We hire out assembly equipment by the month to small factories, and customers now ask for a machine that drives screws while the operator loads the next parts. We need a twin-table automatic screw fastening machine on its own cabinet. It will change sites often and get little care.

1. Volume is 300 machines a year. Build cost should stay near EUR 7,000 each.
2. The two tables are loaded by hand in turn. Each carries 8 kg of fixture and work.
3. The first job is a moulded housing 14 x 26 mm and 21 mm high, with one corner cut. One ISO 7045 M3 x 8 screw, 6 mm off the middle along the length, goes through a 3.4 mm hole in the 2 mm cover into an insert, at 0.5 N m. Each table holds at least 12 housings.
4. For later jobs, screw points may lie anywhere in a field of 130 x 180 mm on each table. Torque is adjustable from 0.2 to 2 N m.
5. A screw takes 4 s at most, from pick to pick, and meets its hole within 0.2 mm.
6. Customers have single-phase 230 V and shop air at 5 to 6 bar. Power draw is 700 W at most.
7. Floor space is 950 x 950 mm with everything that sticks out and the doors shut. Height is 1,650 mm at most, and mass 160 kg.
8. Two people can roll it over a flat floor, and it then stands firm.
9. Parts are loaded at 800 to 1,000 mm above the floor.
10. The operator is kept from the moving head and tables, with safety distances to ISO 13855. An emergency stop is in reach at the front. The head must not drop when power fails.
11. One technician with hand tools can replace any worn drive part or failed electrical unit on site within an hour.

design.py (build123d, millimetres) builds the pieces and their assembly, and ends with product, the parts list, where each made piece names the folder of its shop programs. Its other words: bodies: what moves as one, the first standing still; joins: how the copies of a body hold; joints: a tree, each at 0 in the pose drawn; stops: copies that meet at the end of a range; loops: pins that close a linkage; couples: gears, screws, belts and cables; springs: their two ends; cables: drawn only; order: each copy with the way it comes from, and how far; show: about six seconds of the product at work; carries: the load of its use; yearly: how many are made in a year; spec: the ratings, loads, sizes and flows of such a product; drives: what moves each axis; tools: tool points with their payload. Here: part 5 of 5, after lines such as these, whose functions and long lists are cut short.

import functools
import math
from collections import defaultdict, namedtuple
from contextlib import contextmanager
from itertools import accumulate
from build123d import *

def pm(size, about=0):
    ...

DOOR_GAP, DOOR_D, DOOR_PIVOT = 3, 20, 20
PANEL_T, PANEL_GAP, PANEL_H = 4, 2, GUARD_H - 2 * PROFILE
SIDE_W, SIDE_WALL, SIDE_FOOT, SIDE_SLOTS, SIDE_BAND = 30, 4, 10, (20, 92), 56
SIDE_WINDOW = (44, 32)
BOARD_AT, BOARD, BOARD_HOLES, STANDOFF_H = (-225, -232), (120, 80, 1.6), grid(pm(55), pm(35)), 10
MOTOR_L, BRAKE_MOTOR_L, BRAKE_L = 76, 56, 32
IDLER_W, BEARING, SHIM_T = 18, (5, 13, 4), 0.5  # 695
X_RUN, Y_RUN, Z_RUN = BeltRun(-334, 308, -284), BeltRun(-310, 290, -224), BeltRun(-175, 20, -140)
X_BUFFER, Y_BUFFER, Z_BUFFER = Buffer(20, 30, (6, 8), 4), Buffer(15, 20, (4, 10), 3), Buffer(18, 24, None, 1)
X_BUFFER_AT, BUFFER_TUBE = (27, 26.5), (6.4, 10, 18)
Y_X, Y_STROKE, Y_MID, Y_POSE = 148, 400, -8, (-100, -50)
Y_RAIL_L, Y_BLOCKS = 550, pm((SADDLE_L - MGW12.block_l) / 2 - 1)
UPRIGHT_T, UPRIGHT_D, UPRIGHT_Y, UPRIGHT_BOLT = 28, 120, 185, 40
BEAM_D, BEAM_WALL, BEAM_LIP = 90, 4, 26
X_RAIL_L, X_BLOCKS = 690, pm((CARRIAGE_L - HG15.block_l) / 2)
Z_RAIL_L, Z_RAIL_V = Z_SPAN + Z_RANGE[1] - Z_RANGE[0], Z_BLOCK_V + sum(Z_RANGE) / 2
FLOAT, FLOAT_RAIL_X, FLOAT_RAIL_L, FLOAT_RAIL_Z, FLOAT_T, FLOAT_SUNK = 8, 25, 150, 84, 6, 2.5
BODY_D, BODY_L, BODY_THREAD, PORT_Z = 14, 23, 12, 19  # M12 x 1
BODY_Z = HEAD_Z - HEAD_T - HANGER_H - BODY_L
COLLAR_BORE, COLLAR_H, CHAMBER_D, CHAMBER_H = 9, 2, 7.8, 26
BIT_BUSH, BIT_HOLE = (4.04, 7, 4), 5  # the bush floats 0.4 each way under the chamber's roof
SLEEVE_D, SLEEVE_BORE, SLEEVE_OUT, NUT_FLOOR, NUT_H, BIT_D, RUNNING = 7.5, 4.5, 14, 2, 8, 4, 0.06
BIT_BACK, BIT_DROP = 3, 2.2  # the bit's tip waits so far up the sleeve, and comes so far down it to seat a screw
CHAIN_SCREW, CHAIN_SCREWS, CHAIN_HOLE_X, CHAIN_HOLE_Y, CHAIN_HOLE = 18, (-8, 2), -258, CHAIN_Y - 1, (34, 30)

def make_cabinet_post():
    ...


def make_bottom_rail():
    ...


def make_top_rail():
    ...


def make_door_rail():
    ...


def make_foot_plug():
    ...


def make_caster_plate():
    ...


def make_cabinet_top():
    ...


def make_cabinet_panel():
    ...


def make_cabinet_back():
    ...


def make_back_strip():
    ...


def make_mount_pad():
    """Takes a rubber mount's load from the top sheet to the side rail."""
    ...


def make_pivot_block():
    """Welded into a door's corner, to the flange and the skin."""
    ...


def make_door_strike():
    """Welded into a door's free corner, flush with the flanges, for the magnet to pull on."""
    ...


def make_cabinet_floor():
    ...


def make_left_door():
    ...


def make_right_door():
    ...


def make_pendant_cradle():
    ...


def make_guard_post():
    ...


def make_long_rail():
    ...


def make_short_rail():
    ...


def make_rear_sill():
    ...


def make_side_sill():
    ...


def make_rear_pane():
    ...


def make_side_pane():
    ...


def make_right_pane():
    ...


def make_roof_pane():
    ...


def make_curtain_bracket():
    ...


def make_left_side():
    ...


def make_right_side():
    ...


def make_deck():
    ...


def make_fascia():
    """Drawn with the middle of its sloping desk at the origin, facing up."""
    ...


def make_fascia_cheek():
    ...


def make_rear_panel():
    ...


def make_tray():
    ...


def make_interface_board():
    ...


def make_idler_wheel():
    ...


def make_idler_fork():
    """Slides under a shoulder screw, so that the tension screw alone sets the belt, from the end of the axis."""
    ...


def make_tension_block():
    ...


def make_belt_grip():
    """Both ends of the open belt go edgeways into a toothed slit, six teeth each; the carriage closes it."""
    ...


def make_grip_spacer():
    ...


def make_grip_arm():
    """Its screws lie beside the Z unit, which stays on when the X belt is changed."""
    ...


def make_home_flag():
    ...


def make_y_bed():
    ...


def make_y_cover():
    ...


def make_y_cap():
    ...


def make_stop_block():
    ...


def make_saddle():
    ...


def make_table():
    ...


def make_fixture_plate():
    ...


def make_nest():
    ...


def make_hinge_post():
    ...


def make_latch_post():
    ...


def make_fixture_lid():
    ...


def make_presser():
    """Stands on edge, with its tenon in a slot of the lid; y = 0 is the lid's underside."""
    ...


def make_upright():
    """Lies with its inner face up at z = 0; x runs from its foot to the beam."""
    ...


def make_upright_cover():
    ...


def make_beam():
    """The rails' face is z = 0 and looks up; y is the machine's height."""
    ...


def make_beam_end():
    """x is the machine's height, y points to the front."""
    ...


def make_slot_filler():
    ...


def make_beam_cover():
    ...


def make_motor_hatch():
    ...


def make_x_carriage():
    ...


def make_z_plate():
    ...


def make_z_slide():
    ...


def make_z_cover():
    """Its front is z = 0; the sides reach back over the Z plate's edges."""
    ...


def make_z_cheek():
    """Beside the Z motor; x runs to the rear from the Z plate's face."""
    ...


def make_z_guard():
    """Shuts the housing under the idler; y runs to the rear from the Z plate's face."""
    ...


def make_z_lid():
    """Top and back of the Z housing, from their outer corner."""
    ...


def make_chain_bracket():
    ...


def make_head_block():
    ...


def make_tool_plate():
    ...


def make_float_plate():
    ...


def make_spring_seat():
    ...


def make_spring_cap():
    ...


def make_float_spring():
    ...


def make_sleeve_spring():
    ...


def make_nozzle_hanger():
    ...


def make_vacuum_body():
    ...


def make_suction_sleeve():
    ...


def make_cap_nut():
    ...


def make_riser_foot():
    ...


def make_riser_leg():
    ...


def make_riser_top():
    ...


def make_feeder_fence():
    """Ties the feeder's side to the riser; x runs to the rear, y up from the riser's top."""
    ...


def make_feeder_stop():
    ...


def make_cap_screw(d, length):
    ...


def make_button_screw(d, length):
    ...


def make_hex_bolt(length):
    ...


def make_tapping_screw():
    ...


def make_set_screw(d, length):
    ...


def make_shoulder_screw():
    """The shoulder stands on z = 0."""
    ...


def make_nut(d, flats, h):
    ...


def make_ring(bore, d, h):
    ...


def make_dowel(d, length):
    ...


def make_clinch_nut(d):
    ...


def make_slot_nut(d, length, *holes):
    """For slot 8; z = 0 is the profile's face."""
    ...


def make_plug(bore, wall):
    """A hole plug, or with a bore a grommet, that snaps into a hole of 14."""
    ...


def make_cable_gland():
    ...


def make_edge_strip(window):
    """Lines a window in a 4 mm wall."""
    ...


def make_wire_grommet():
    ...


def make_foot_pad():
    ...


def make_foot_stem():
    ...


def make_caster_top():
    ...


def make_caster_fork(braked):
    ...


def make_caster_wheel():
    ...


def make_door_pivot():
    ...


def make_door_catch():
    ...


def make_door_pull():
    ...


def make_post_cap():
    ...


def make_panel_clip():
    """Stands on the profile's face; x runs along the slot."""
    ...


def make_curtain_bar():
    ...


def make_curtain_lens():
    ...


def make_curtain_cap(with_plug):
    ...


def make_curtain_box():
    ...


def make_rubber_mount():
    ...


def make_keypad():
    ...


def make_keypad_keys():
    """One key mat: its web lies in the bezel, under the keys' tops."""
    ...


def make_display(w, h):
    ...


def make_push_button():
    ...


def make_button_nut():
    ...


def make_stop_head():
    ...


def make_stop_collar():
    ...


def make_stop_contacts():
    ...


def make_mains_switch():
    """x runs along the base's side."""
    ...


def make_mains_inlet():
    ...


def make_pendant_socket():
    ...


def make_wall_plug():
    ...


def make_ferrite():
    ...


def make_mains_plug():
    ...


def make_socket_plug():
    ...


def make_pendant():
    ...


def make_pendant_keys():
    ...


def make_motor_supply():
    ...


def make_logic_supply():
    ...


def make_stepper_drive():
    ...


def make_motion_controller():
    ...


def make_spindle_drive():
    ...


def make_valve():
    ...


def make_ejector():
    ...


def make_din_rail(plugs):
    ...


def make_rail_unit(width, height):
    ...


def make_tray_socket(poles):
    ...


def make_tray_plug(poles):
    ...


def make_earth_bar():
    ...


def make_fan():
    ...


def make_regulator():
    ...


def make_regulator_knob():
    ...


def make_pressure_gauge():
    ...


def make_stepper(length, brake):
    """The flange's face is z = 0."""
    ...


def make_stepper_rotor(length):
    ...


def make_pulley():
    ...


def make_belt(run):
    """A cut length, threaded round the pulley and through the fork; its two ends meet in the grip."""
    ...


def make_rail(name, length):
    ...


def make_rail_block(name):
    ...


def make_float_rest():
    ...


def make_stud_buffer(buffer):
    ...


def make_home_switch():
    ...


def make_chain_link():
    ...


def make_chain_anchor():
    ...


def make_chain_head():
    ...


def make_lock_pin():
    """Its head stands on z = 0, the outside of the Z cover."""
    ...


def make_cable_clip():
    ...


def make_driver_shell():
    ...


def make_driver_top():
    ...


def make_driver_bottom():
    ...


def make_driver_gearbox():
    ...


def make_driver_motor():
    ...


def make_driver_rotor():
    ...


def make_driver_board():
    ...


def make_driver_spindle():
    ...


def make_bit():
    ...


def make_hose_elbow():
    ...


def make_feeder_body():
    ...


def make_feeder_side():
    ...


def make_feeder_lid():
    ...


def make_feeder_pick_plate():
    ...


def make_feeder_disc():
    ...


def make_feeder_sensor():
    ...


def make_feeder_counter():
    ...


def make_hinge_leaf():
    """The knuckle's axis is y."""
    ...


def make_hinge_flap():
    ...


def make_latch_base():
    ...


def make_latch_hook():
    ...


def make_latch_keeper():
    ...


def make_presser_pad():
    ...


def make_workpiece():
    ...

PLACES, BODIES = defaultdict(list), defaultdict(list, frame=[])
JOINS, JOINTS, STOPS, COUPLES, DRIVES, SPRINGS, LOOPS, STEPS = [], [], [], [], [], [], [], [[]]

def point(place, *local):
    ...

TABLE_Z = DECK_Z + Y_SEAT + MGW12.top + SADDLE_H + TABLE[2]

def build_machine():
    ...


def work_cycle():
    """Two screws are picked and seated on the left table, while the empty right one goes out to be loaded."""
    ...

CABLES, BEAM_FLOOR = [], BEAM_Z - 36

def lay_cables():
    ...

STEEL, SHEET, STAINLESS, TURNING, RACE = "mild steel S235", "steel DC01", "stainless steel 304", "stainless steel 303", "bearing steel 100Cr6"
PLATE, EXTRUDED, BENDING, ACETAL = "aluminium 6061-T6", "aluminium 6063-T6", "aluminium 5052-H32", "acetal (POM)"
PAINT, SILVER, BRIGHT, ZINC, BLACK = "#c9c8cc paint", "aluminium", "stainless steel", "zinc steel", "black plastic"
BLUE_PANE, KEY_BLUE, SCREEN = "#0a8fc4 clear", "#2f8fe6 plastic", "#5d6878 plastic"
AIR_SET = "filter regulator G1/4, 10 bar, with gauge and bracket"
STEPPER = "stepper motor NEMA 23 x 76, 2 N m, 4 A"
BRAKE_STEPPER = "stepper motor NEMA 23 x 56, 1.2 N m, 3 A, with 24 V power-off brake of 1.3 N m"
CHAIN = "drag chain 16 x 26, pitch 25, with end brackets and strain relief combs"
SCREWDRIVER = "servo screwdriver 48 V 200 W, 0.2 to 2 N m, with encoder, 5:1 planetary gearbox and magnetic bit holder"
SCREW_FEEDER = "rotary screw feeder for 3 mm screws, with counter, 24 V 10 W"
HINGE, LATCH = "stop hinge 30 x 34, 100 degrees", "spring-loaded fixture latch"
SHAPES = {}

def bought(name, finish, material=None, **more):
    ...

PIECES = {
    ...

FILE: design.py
    "Regulator ring": bought(AIR_SET, "#d8303c plastic"),
    "Regulator knob": bought(AIR_SET, BLACK),
    "Pressure gauge": bought(AIR_SET, BLACK),
    "Stepper": bought(STEPPER, "black paint", grams=800),
    "Stepper rotor": bought(STEPPER, BRIGHT, grams=280),
    "Brake stepper": bought(BRAKE_STEPPER, "black paint", grams=850),
    "Brake stepper rotor": bought(BRAKE_STEPPER, BRIGHT, grams=190),
    "Pulley": bought("timing pulley HTD 3M, 20 teeth, 15 wide, bore 8", SILVER, PLATE),
    "Set screw": {"bought": "ISO4026 M4x4"},
    "Nozzle screw": {"bought": "ISO4026 M4x8"},
    "Slot screw": {"bought": "ISO4026 M5x8"},
    "Shoulder screw": bought("hexagon socket shoulder screw 6 x 16, thread M5", "blackened steel", "alloy steel 42CrMo4"),
    "X belt": bought("open-ended timing belt HTD 3M-15, cut to 1344", "black rubber", "rubber CR"),
    "Y belt": bought("open-ended timing belt HTD 3M-15, cut to 1260", "black rubber", "rubber CR"),
    "Z belt": bought("open-ended timing belt HTD 3M-15, cut to 450", "black rubber", "rubber CR"),
    "Bearing outer ring": {"bought": "BEARING 695"},
    "Bearing inner ring": {"bought": "BEARING 695"},
    "Bearing spacer": bought("ground spacer sleeve 5 x 7.5 x 10", BRIGHT, STAINLESS),
    "Idler shim": bought("shim washer 5 x 7.5 x 0.5", BRIGHT, STAINLESS),
    "X rail": bought("profile rail HGR15 x 690, hardened and ground", BRIGHT, RACE),
    "Z rail": bought("profile rail HGR15 x 224, hardened and ground", BRIGHT, RACE),
    "Y rail": bought("profile rail MGWR12 x 550, hardened and ground", BRIGHT, RACE),
    "Float rail": bought("profile rail MGNR9 x 150, hardened and ground", BRIGHT, RACE),
    "Rail block": bought("linear ball guide block HGH15CA with wipers", BRIGHT, grams=180),
    "Y block": bought("linear ball guide block MGW12H with wipers", BRIGHT, grams=103),
    "Float block": bought("linear ball guide block MGN9H with wipers", BRIGHT, grams=26),
    "Buffer": bought("polyurethane sleeve 18 x 24 for a 10 mm pin, 90 Shore A", "black rubber", "TPU"),
    "Buffer tube": bought("steel spacer 6.4 x 10 x 18", ZINC, STEEL),
    "X buffer": bought("polyurethane buffer 20 x 30, 90 Shore A, with a steel stud M6 x 8", "black rubber", grams=18),
    "Y buffer": bought("polyurethane buffer 15 x 20, 90 Shore A, with a steel stud M4 x 10", "black rubber", grams=8),
    "Float rest": bought("cylindrical buffer 15 x 20 with a stud M4 x 10", "black rubber", grams=8),
    "Home switch": bought("slotted optical switch 24 V NPN", BLACK),
    "Chain anchor": bought(CHAIN, BLACK, "PA6"),
    "Chain link": bought(CHAIN, BLACK, "PA6"),
    "Chain head": bought(CHAIN, BLACK, "PA6"),
    "Cable clip": bought("cable guide ring 17", ZINC, STEEL),
    "Lock pin": bought("ball lock pin 8 x 90 with push button", BRIGHT, STAINLESS),
    "Driver motor": bought(SCREWDRIVER, "black paint", grams=380),
    "Driver shell": bought(SCREWDRIVER, "#4a9a38 paint", EXTRUDED),
    "Driver top": bought(SCREWDRIVER, BLACK),
    "Driver bottom": bought(SCREWDRIVER, BLACK),
    "Driver gearbox": bought(SCREWDRIVER, "chrome", grams=220),
    "Driver board": bought(SCREWDRIVER, "green plastic"),
    "Driver rotor": bought(SCREWDRIVER, BRIGHT, grams=90),
    "Driver spindle": bought(SCREWDRIVER, BRIGHT, grams=80),
    "Bit magnet": {"bought": "MAGNET 3x3"},
    "Bit": bought("cross bit PH1, 4 mm shank with flat, hardened", "blackened steel", "tool steel O1"),
    "Bit bush": bought("oil-filled sintered bronze bush 4 x 7 x 4, ISO 2795", "bronze", "sintered bronze"),
    "Hose elbow": bought("push-in elbow M3 for 4 mm hose", BLACK),
    "Feeder body": bought(SCREW_FEEDER, BRIGHT, grams=2100),
    "Feeder side": bought(SCREW_FEEDER, "black paint", grams=150),
    "Feeder lid": bought(SCREW_FEEDER, "#55525a plastic"),
    "Feeder pick plate": bought(SCREW_FEEDER, "#8c867c paint", STAINLESS),
    "Feeder disc": bought(SCREW_FEEDER, BRIGHT, STAINLESS),
    "Feeder sensor": bought(SCREW_FEEDER, KEY_BLUE),
    "Feeder counter": bought(SCREW_FEEDER, "#2448b0 plastic"),
    "Feeder display": bought(SCREW_FEEDER, SCREEN),
    "Hinge leaf": bought(HINGE, BRIGHT, STAINLESS),
    "Hinge flap": bought(HINGE, BRIGHT, STAINLESS),
    "Latch base": bought(LATCH, SILVER, PLATE),
    "Latch hook": bought(LATCH, SILVER, PLATE),
    "Latch keeper": bought("keeper 10 x 35 for the fixture latch", SILVER, PLATE),
    "Presser pad": bought("self-adhesive soft foam pad 12 x 8 x 4", "#d4d6dc plastic", "foam"),
    "Workpiece": bought("the customer's small moulded housing", "#d4d6dc plastic", "ABS", prop=True),
    "Hard clinch nut M4": bought("CLINCH M4", "hardened stainless steel"),  # the type for stainless sheet, to 90 HRB
    "Dowel 3x10": {"bought": "ISO2338 3x10"},
    "Dowel 4x10": {"bought": "ISO2338 4x10"},
    "Dowel 4x16": {"bought": "ISO2338 4x16"},
    "Dowel 4x50": {"bought": "ISO2338 4x50"},
    "Dowel 5x24": bought("ISO2338 5x24 h6", "steel", "steel C45"),
    "Dowel 6x16": {"bought": "ISO2338 6x16"},
    "Dowel 6x30": {"bought": "ISO2338 6x30"},
    "Hex bolt M8x20": {"bought": "ISO4017 M8x20"},
    "Hex bolt M8x12": {"bought": "ISO4017 M8x12"},
    "Tapping screw 2.9x9.5": {"bought": "TAPPING 2.9x9.5"},
}


def described(name):
    """A piece's entry, with its folder and its threads."""
    kind, _, size = name.rpartition(" ")
    entry = dict(PIECES.get(name) or {"bought": {"Cap screw": "ISO4762 ", "Button screw": "ISO7380 "}[kind] + size})
    threads = [{"male": f.kind == "stud", "d": f.size, "pitch": f.pitch, "from": point(f.place), "to": point(f.place, 0, 0, -f.depth)} for f in SHAPES[name].features if f.pitch]
    if threads:
        entry["threads"] = entry.get("threads", []) + threads
    if "bought" not in entry:
        entry["folder"] = name.lower().replace(" ", "_")
    return entry


def copies(name, shape):
    SHAPES[name] = shape
    return [place * shape.solid() for place in PLACES[name]]


if __name__ == "__main__":
    build_machine()
    lay_cables()
    assembly = Compound(children=[
        *copies("Cabinet post", make_cabinet_post()),  # Cabinet post
        *copies("Bottom rail", make_bottom_rail()),  # Bottom rail
        *copies("Top rail", make_top_rail()),  # Top rail
        *copies("Door rail", make_door_rail()),  # Door rail
        *copies("Foot plug", make_foot_plug()),  # Foot plug
        *copies("Caster plate", make_caster_plate()),  # Caster plate
        *copies("Cabinet top", make_cabinet_top()),  # Cabinet top
        *copies("Cabinet panel", make_cabinet_panel()),  # Cabinet panel
        *copies("Cabinet back", make_cabinet_back()),  # Cabinet back
        *copies("Back strip", make_back_strip()),  # Back strip
        *copies("Mount pad", make_mount_pad()),  # Mount pad
        *copies("Pivot block", make_pivot_block()),  # Pivot block
        *copies("Cabinet floor", make_cabinet_floor()),  # Cabinet floor
        *copies("Left door", make_left_door()),  # Left door
        *copies("Right door", make_right_door()),  # Right door
        *copies("Pendant cradle", make_pendant_cradle()),  # Pendant cradle
        *copies("Guard post", make_guard_post()),  # Guard post
        *copies("Long rail", make_long_rail()),  # Long rail
        *copies("Short rail", make_short_rail()),  # Short rail
        *copies("Rear sill", make_rear_sill()),  # Rear sill
        *copies("Side sill", make_side_sill()),  # Side sill
        *copies("Rear pane", make_rear_pane()),  # Rear pane
        *copies("Side pane", make_side_pane()),  # Side pane
        *copies("Roof pane", make_roof_pane()),  # Roof pane
        *copies("Curtain bracket", make_curtain_bracket()),  # Curtain bracket
        *copies("Left side", make_left_side()),  # Left side
        *copies("Right side", make_right_side()),  # Right side
        *copies("Deck", make_deck()),  # Deck
        *copies("Fascia", make_fascia()),  # Fascia
        *copies("Fascia cheek", make_fascia_cheek()),  # Fascia cheek
        *copies("Rear panel", make_rear_panel()),  # Rear panel
        *copies("Tray", make_tray()),  # Tray
        *copies("Interface board", make_interface_board()),  # Interface board
        *copies("Idler wheel", make_idler_wheel()),  # Idler wheel
        *copies("Idler fork", make_idler_fork()),  # Idler fork
        *copies("Tension block", make_tension_block()),  # Tension block
        *copies("Belt grip", make_belt_grip()),  # Belt grip
        *copies("Grip spacer", make_grip_spacer()),  # Grip spacer
        *copies("Grip arm", make_grip_arm()),  # Grip arm
        *copies("Home flag", make_home_flag()),  # Home flag
        *copies("Y bed", make_y_bed()),  # Y bed
        *copies("Y cover", make_y_cover()),  # Y cover
        *copies("Y cap", make_y_cap()),  # Y cap
        *copies("Saddle", make_saddle()),  # Saddle
        *copies("Table", make_table()),  # Table
        *copies("Fixture plate", make_fixture_plate()),  # Fixture plate
        *copies("Nest", make_nest()),  # Nest
        *copies("Hinge post", make_hinge_post()),  # Hinge post
        *copies("Latch post", make_latch_post()),  # Latch post
        *copies("Fixture lid", make_fixture_lid()),  # Fixture lid
        *copies("Presser", make_presser()),  # Presser
        *copies("Upright", make_upright()),  # Upright
        *copies("Upright cover", make_upright_cover()),  # Upright cover
        *copies("Beam", make_beam()),  # Beam
        *copies("Beam end", make_beam_end()),  # Beam end
        *copies("Slot filler", make_slot_filler()),  # Slot filler
        *copies("Beam cover", make_beam_cover()),  # Beam cover
        *copies("Motor hatch", make_motor_hatch()),  # Motor hatch
        *copies("X carriage", make_x_carriage()),  # X carriage
        *copies("Z plate", make_z_plate()),  # Z plate
        *copies("Z slide", make_z_slide()),  # Z slide
        *copies("Z cover", make_z_cover()),  # Z cover
        *copies("Z cheek", make_z_cheek()),  # Z cheek
        *copies("Z guard", make_z_guard()),  # Z guard
        *copies("Z lid", make_z_lid()),  # Z lid
        *copies("Chain bracket", make_chain_bracket()),  # Chain bracket
        *copies("Head block", make_head_block()),  # Head block
        *copies("Tool plate", make_tool_plate()),  # Tool plate
        *copies("Float plate", make_float_plate()),  # Float plate
        *copies("Spring seat", make_spring_seat()),  # Spring seat
        *copies("Spring cap", make_spring_cap()),  # Spring cap
        *copies("Float spring", make_float_spring()),  # Float spring
        *copies("Sleeve spring", make_sleeve_spring()),  # Sleeve spring
        *copies("Nozzle hanger", make_nozzle_hanger()),  # Nozzle hanger
        *copies("Vacuum body", make_vacuum_body()),  # Vacuum body
        *copies("Suction sleeve", make_suction_sleeve()),  # Suction sleeve
        *copies("Cap nut", make_cap_nut()),  # Cap nut
        *copies("Riser foot", make_riser_foot()),  # Riser foot
        *copies("Riser leg", make_riser_leg()),  # Riser leg
        *copies("Riser top", make_riser_top()),  # Riser top
        *copies("Feeder fence", make_feeder_fence()),  # Feeder fence
        *copies("Feeder stop", make_feeder_stop()),  # Feeder stop
        *copies("Stop block", make_stop_block()),  # Stop block
        *copies("Door strike", make_door_strike()),  # Door strike
        *copies("Right pane", make_right_pane()),  # Right pane
        *copies("Foot pad", make_foot_pad()),  # Foot pad
        *copies("Foot stem", make_foot_stem()),  # Foot stem
        *copies("Foot locknut", make_nut(16, 24, 8)),  # Foot locknut
        *copies("Caster top", make_caster_top()),  # Caster top
        *copies("Caster fork", make_caster_fork(False)),  # Caster fork
        *copies("Braked fork", make_caster_fork(True)),  # Braked fork
        *copies("Caster wheel", make_caster_wheel()),  # Caster wheel
        *copies("Door pivot", make_door_pivot()),  # Door pivot
        *copies("Door spacer", make_ring(5.2, 10, DOOR_GAP)),  # Door spacer
        *copies("Door catch", make_door_catch()),  # Door catch
        *copies("Door pull", make_door_pull()),  # Door pull
        *copies("Clinch nut M5", make_clinch_nut(5)),  # Clinch nut M5
        *copies("Clinch nut M4", make_clinch_nut(4)),  # Clinch nut M4
        *copies("Hard clinch nut M4", make_clinch_nut(4)),  # Hard clinch nut M4
        *copies("Post cap", make_post_cap()),  # Post cap
        *copies("Panel clip", make_panel_clip()),  # Panel clip
        *copies("Slot nut", make_slot_nut(5, 16, 0)),  # Slot nut
        *copies("Double slot nut", make_slot_nut(8, 100, *pm(UPRIGHT_BOLT))),  # Double slot nut
        *copies("Curtain bar", make_curtain_bar()),  # Curtain bar
        *copies("Curtain lens", make_curtain_lens()),  # Curtain lens
        *copies("Curtain cap", make_curtain_cap(False)),  # Curtain cap
        *copies("Curtain plug cap", make_curtain_cap(True)),  # Curtain plug cap
        *copies("Curtain box", make_curtain_box()),  # Curtain box
        *copies("Rubber mount", make_rubber_mount()),  # Rubber mount
        *copies("Cable gland", make_cable_gland()),  # Cable gland
        *copies("Side grommet", make_edge_strip(SIDE_WINDOW)),  # Side grommet
        *copies("Beam grommet", make_edge_strip(CHAIN_HOLE)),  # Beam grommet
        *copies("Wire grommet", make_wire_grommet()),  # Wire grommet
        *copies("Hose grommet", make_plug(8, SIDE_WALL)),  # Hose grommet
        *copies("Pane grommet", make_plug(5, PANEL_T)),  # Pane grommet
        *copies("Lip plug", make_plug(0, BEAM_WALL - 1)),  # Lip plug
        *copies("Hole plug", make_plug(0, BEAM_WALL)),  # Hole plug
        *copies("Keypad", make_keypad()),  # Keypad
        *copies("Keypad keys", make_keypad_keys()),  # Keypad keys
        *copies("Keypad display", make_display(38, 17)),  # Keypad display
        *copies("Nut M3", make_nut(3, 5.5, 2.4)),  # Nut M3
        *copies("Nut M4", make_nut(4, 7, 3.2)),  # Nut M4
        *copies("Push button", make_push_button()),  # Push button
        *copies("Button nut", make_button_nut()),  # Button nut
        *copies("Stop head", make_stop_head()),  # Stop head
        *copies("Stop collar", make_stop_collar()),  # Stop collar
        *copies("Stop contacts", make_stop_contacts()),  # Stop contacts
        *copies("Mains switch", make_mains_switch()),  # Mains switch
        *copies("Mains inlet", make_mains_inlet()),  # Mains inlet
        *copies("Mains plug", make_mains_plug()),  # Mains plug
        *copies("Wall plug", make_wall_plug()),  # Wall plug
        *copies("Ferrite", make_ferrite()),  # Ferrite
        *copies("Pendant socket", make_pendant_socket()),  # Pendant socket
        *copies("Socket plug", make_socket_plug()),  # Socket plug
        *copies("Pendant", make_pendant()),  # Pendant
        *copies("Pendant keys", make_pendant_keys()),  # Pendant keys
        *copies("Pendant display", make_display(112, 68)),  # Pendant display
        *copies("Motor supply", make_motor_supply()),  # Motor supply
        *copies("Logic supply", make_logic_supply()),  # Logic supply
        *copies("Stepper drive", make_stepper_drive()),  # Stepper drive
        *copies("Motion controller", make_motion_controller()),  # Motion controller
        *copies("Spindle drive", make_spindle_drive()),  # Spindle drive
        *copies("Valve", make_valve()),  # Valve
        *copies("Ejector", make_ejector()),  # Ejector
        *copies("DIN rail", make_din_rail(False)),  # DIN rail
        *copies("Plug rail", make_din_rail(True)),  # Plug rail
        *copies("Tray socket 6", make_tray_socket(6)),  # Tray socket 6
        *copies("Tray socket 15", make_tray_socket(15)),  # Tray socket 15
        *copies("Tray plug 6", make_tray_plug(6)),  # Tray plug 6
        *copies("Tray plug 15", make_tray_plug(15)),  # Tray plug 15
        *copies("Safety relay", make_rail_unit(45, 70)),  # Safety relay
        *copies("Contactor", make_rail_unit(45, 62)),  # Contactor
        *copies("Fuse holder", make_rail_unit(17.5, 64)),  # Fuse holder
        *copies("Earth bar", make_earth_bar()),  # Earth bar
        *copies("Terminal row", make_rail_unit(42, 44)),  # Terminal row
        *copies("Circuit breaker", make_rail_unit(36, 70)),  # Circuit breaker
        *copies("Earth terminals", make_rail_unit(21, 44)),  # Earth terminals
        *copies("Standoff", make_ring(3, 4.2, STANDOFF_H)),  # Standoff
        *copies("Earth stud", make_dowel(4, 10)),  # Earth stud
        *copies("Toothed washer", make_ring(4.3, 8, SHIM_T)),  # Toothed washer
        *copies("Fan", make_fan()),  # Fan
        *copies("Regulator", make_regulator()),  # Regulator
        *copies("Regulator ring", make_ring(20.2, 32, 12)),  # Regulator ring
        *copies("Regulator knob", make_regulator_knob()),  # Regulator knob
        *copies("Pressure gauge", make_pressure_gauge()),  # Pressure gauge
        *copies("Stepper", make_stepper(MOTOR_L, 0)),  # Stepper
        *copies("Stepper rotor", make_stepper_rotor(MOTOR_L)),  # Stepper rotor
        *copies("Brake stepper", make_stepper(BRAKE_MOTOR_L, BRAKE_L)),  # Brake stepper
        *copies("Brake stepper rotor", make_stepper_rotor(BRAKE_MOTOR_L)),  # Brake stepper rotor
        *copies("Pulley", make_pulley()),  # Pulley
        *copies("Set screw", make_set_screw(4, 4)),  # Set screw
        *copies("Nozzle screw", make_set_screw(4, 8)),  # Nozzle screw
        *copies("Slot screw", make_set_screw(5, 8)),  # Slot screw
        *copies("Shoulder screw", make_shoulder_screw()),  # Shoulder screw
        *copies("X belt", make_belt(X_RUN)),  # X belt
        *copies("Y belt", make_belt(Y_RUN)),  # Y belt
        *copies("Z belt", make_belt(Z_RUN)),  # Z belt
        *copies("Bearing outer ring", make_ring(8.1, *BEARING[1:])),  # Bearing outer ring
        *copies("Bearing inner ring", make_ring(BEARING[0], 7.6, BEARING[2])),  # Bearing inner ring
        *copies("Bearing spacer", make_ring(5.1, 7.5, IDLER_W - 2 * BEARING[2])),  # Bearing spacer
        *copies("Idler shim", make_ring(5.1, 7.5, SHIM_T)),  # Idler shim
        *copies("X rail", make_rail("HG15", X_RAIL_L)),  # X rail
        *copies("Z rail", make_rail("HG15", Z_RAIL_L)),  # Z rail
        *copies("Y rail", make_rail("MGW12", Y_RAIL_L)),  # Y rail
        *copies("Float rail", make_rail("MGN9", FLOAT_RAIL_L)),  # Float rail
        *copies("Rail block", make_rail_block("HG15")),  # Rail block
        *copies("Y block", make_rail_block("MGW12")),  # Y block
        *copies("Float block", make_rail_block("MGN9")),  # Float block
        *copies("Buffer", make_ring(BUFFER_TUBE[1] - 0.3, Z_BUFFER.d, Z_BUFFER.length)),  # Buffer
        *copies("Buffer tube", make_ring(*BUFFER_TUBE)),  # Buffer tube
        *copies("X buffer", make_stud_buffer(X_BUFFER)),  # X buffer
        *copies("Y buffer", make_stud_buffer(Y_BUFFER)),  # Y buffer
        *copies("Float rest", make_float_rest()),  # Float rest
        *copies("Home switch", make_home_switch()),  # Home switch
        *copies("Chain anchor", make_chain_anchor()),  # Chain anchor
        *copies("Chain link", make_chain_link()),  # Chain link
        *copies("Chain head", make_chain_head()),  # Chain head
        *copies("Cable clip", make_cable_clip()),  # Cable clip
        *copies("Lock pin", make_lock_pin()),  # Lock pin
        *copies("Driver motor", make_driver_motor()),  # Driver motor
        *copies("Driver shell", make_driver_shell()),  # Driver shell
        *copies("Driver top", make_driver_top()),  # Driver top
        *copies("Driver bottom", make_driver_bottom()),  # Driver bottom
        *copies("Driver gearbox", make_driver_gearbox()),  # Driver gearbox
        *copies("Driver board", make_driver_board()),  # Driver board
        *copies("Driver rotor", make_driver_rotor()),  # Driver rotor
        *copies("Driver spindle", make_driver_spindle()),  # Driver spindle
        *copies("Bit magnet", make_dowel(3, 3)),  # Bit magnet
        *copies("Bit", make_bit()),  # Bit
        *copies("Bit bush", make_ring(*BIT_BUSH)),  # Bit bush
        *copies("Hose elbow", make_hose_elbow()),  # Hose elbow
        *copies("Feeder body", make_feeder_body()),  # Feeder body
        *copies("Feeder side", make_feeder_side()),  # Feeder side
        *copies("Feeder lid", make_feeder_lid()),  # Feeder lid
        *copies("Feeder pick plate", make_feeder_pick_plate()),  # Feeder pick plate
        *copies("Feeder disc", make_feeder_disc()),  # Feeder disc
        *copies("Feeder sensor", make_feeder_sensor()),  # Feeder sensor
        *copies("Feeder counter", make_feeder_counter()),  # Feeder counter
        *copies("Feeder display", make_display(31, 15)),  # Feeder display
        *copies("Hinge leaf", make_hinge_leaf()),  # Hinge leaf
        *copies("Hinge flap", make_hinge_flap()),  # Hinge flap
        *copies("Latch base", make_latch_base()),  # Latch base
        *copies("Latch hook", make_latch_hook()),  # Latch hook
        *copies("Latch keeper", make_latch_keeper()),  # Latch keeper
        *copies("Presser pad", make_presser_pad()),  # Presser pad
        *copies("Workpiece", make_workpiece()),  # Workpiece
        *copies("Dowel 3x10", make_dowel(3, 10)),  # Dowel 3x10
        *copies("Dowel 4x10", make_dowel(4, 10)),  # Dowel 4x10
        *copies("Dowel 4x16", make_dowel(4, 16)),  # Dowel 4x16
        *copies("Dowel 4x50", make_dowel(4, 50)),  # Dowel 4x50
        *copies("Dowel 5x24", make_dowel(5, 24)),  # Dowel 5x24
        *copies("Dowel 6x16", make_dowel(6, 16)),  # Dowel 6x16
        *copies("Dowel 6x30", make_dowel(6, 30)),  # Dowel 6x30
        *copies("Hex bolt M8x20", make_hex_bolt(20)),  # Hex bolt M8x20
        *copies("Hex bolt M8x12", make_hex_bolt(12)),  # Hex bolt M8x12
        *copies("Tapping screw 2.9x9.5", make_tapping_screw()),  # Tapping screw 2.9x9.5
        *copies("Button screw M3x5", make_button_screw(3, 5)),  # Button screw M3x5
        *copies("Button screw M3x6", make_button_screw(3, 6)),  # Button screw M3x6
        *copies("Button screw M3x8", make_button_screw(3, 8)),  # Button screw M3x8
        *copies("Button screw M3x10", make_button_screw(3, 10)),  # Button screw M3x10
        *copies("Button screw M3x12", make_button_screw(3, 12)),  # Button screw M3x12
        *copies("Button screw M4x6", make_button_screw(4, 6)),  # Button screw M4x6
        *copies("Button screw M4x8", make_button_screw(4, 8)),  # Button screw M4x8
        *copies("Button screw M4x10", make_button_screw(4, 10)),  # Button screw M4x10
        *copies("Button screw M4x12", make_button_screw(4, 12)),  # Button screw M4x12
        *copies("Button screw M4x16", make_button_screw(4, 16)),  # Button screw M4x16
        *copies("Button screw M5x10", make_button_screw(5, 10)),  # Button screw M5x10
        *copies("Button screw M5x16", make_button_screw(5, 16)),  # Button screw M5x16
        *copies("Button screw M8x20", make_button_screw(8, 20)),  # Button screw M8x20
        *copies("Cap screw M3x10", make_cap_screw(3, 10)),  # Cap screw M3x10
        *copies("Cap screw M4x8", make_cap_screw(4, 8)),  # Cap screw M4x8
        *copies("Cap screw M4x10", make_cap_screw(4, 10)),  # Cap screw M4x10
        *copies("Cap screw M4x12", make_cap_screw(4, 12)),  # Cap screw M4x12
        *copies("Cap screw M4x14", make_cap_screw(4, 14)),  # Cap screw M4x14
        *copies("Cap screw M4x16", make_cap_screw(4, 16)),  # Cap screw M4x16
        *copies("Cap screw M4x20", make_cap_screw(4, 20)),  # Cap screw M4x20
        *copies("Cap screw M4x25", make_cap_screw(4, 25)),  # Cap screw M4x25
        *copies("Cap screw M5x10", make_cap_screw(5, 10)),  # Cap screw M5x10
        *copies("Cap screw M5x25", make_cap_screw(5, 25)),  # Cap screw M5x25
        *copies("Cap screw M5x30", make_cap_screw(5, 30)),  # Cap screw M5x30
        *copies("Cap screw M5x35", make_cap_screw(5, 35)),  # Cap screw M5x35
        *copies("Cap screw M5x50", make_cap_screw(5, 50)),  # Cap screw M5x50
        *copies("Cap screw M6x12", make_cap_screw(6, 12)),  # Cap screw M6x12
        *copies("Cap screw M6x25", make_cap_screw(6, 25)),  # Cap screw M6x25
        *copies("Cap screw M8x20", make_cap_screw(8, 20)),  # Cap screw M8x20
        *copies("Cap screw M8x25", make_cap_screw(8, 25)),  # Cap screw M8x25
    ])

product = {
    "name": "Twin-table automatic screw fastening machine",
    "yearly": 300,
    "pieces": {name: described(name) for name in SHAPES},
    "bodies": dict(BODIES),
    "joins": JOINS,
    "joints": JOINTS,
    "stops": STOPS,
    "loops": LOOPS,
    "couples": COUPLES,
    "springs": SPRINGS,
    "drives": DRIVES,
    "tools": [{"on": "Bit-1", "at": [0, 0, BODY_Z - SLEEVE_OUT + BIT_BACK], "payload_kg": 1}]  # with the driver and its mount, over 3 kg on Z
             + [{"on": f"Table-{k + 1}", "at": [x, y, TABLE_Z], "payload_kg": 8} for k, (x, y) in enumerate(zip(pm(Y_X), Y_POSE))],
    "carries": [{"on": [f"Nest-{k}"], "newtons": 80} for k in (1, 2)],
    # 230 V, 3 A: cord, fused inlet, two-pole rocker switch, tray plug, breaker, then the logic supply and, through two contactors in series, the motor supply (3 x 1 mm2).
    # Earth, 2.5 mm2: inlet to the earth bar, then a lead each to both sides, deck and rear panel, through the mains plug to the tray, and from the right side to the cabinet.
    # 48 V, 12.5 A: motor supply, 16 A fuse, terminal row (2 x 2.5 mm2), then four stepper drives and the spindle drive (2 x 1.5 mm2 each).
    # All five at their rated 481 W draw 10 A; seating a screw while the other table runs draws 8.3 A.
    # 24 V, 4.2 A: logic supply to the motion controller, interface board, safety relay with its contactors, light curtain and fan.
    # Stepper drive-1: Z motor, 3 A, through upright, beam and chain (4 x 0.5 mm2).
    # Stepper drive-2: X motor, 4 A, through the upright. Stepper drives 3 and 4: Y1 and Y2 motors, 4 A (4 x 0.75 mm2).
    # Spindle drive: the screwdriver's motor, 5 A and 6.5 A at peak, and its encoder, in one hybrid cable through the chain.
    # Motion controller: a signal cable to each of the five drives, to the interface board and to the pendant's socket.
    # Interface board: four home switches, feeder, vacuum switch, five buttons and keypad in; brake (0.25 A) and valve (0.1 A) out.
    # Light curtain: both bars to the junction box, and one lead from there with their 24 V and two safety channels.
    # Safety relay: stop button and light curtain on two channels, stop category 1. Its instant contacts make the controller brake all axes under power:
    # X stands within 85 ms of a broken beam, a loaded table within 125. 0.1 s after the instant contacts, the delayed ones drop both contactors and open the Z brake's lead; the axes are then homed again.
    # Air: regulator, valve, ejector, then the 4 mm vacuum hose through the chain to the nozzle.
    "cables": CABLES,
    "order": STEPS[0],
    "show": work_cycle(),
    # 125 kg is an estimate: 65 for the benchtop unit, 45 for the cabinet and 15 for the guard.
    "spec": {"grams": 125000, "size": [None, None, 1500], "volts": 230, "watts": 700,
             # The 0.85 bar is a vacuum, drawn from the sleeve's mouth to the hose
             "flows": [{"of": "air", "bar": 0.85, "in": [1, 1, BODY_Z - SLEEVE_OUT + 1], "out": [-CHAMBER_D / 2 - 0.3, 0, BODY_Z + PORT_Z]}]},
}
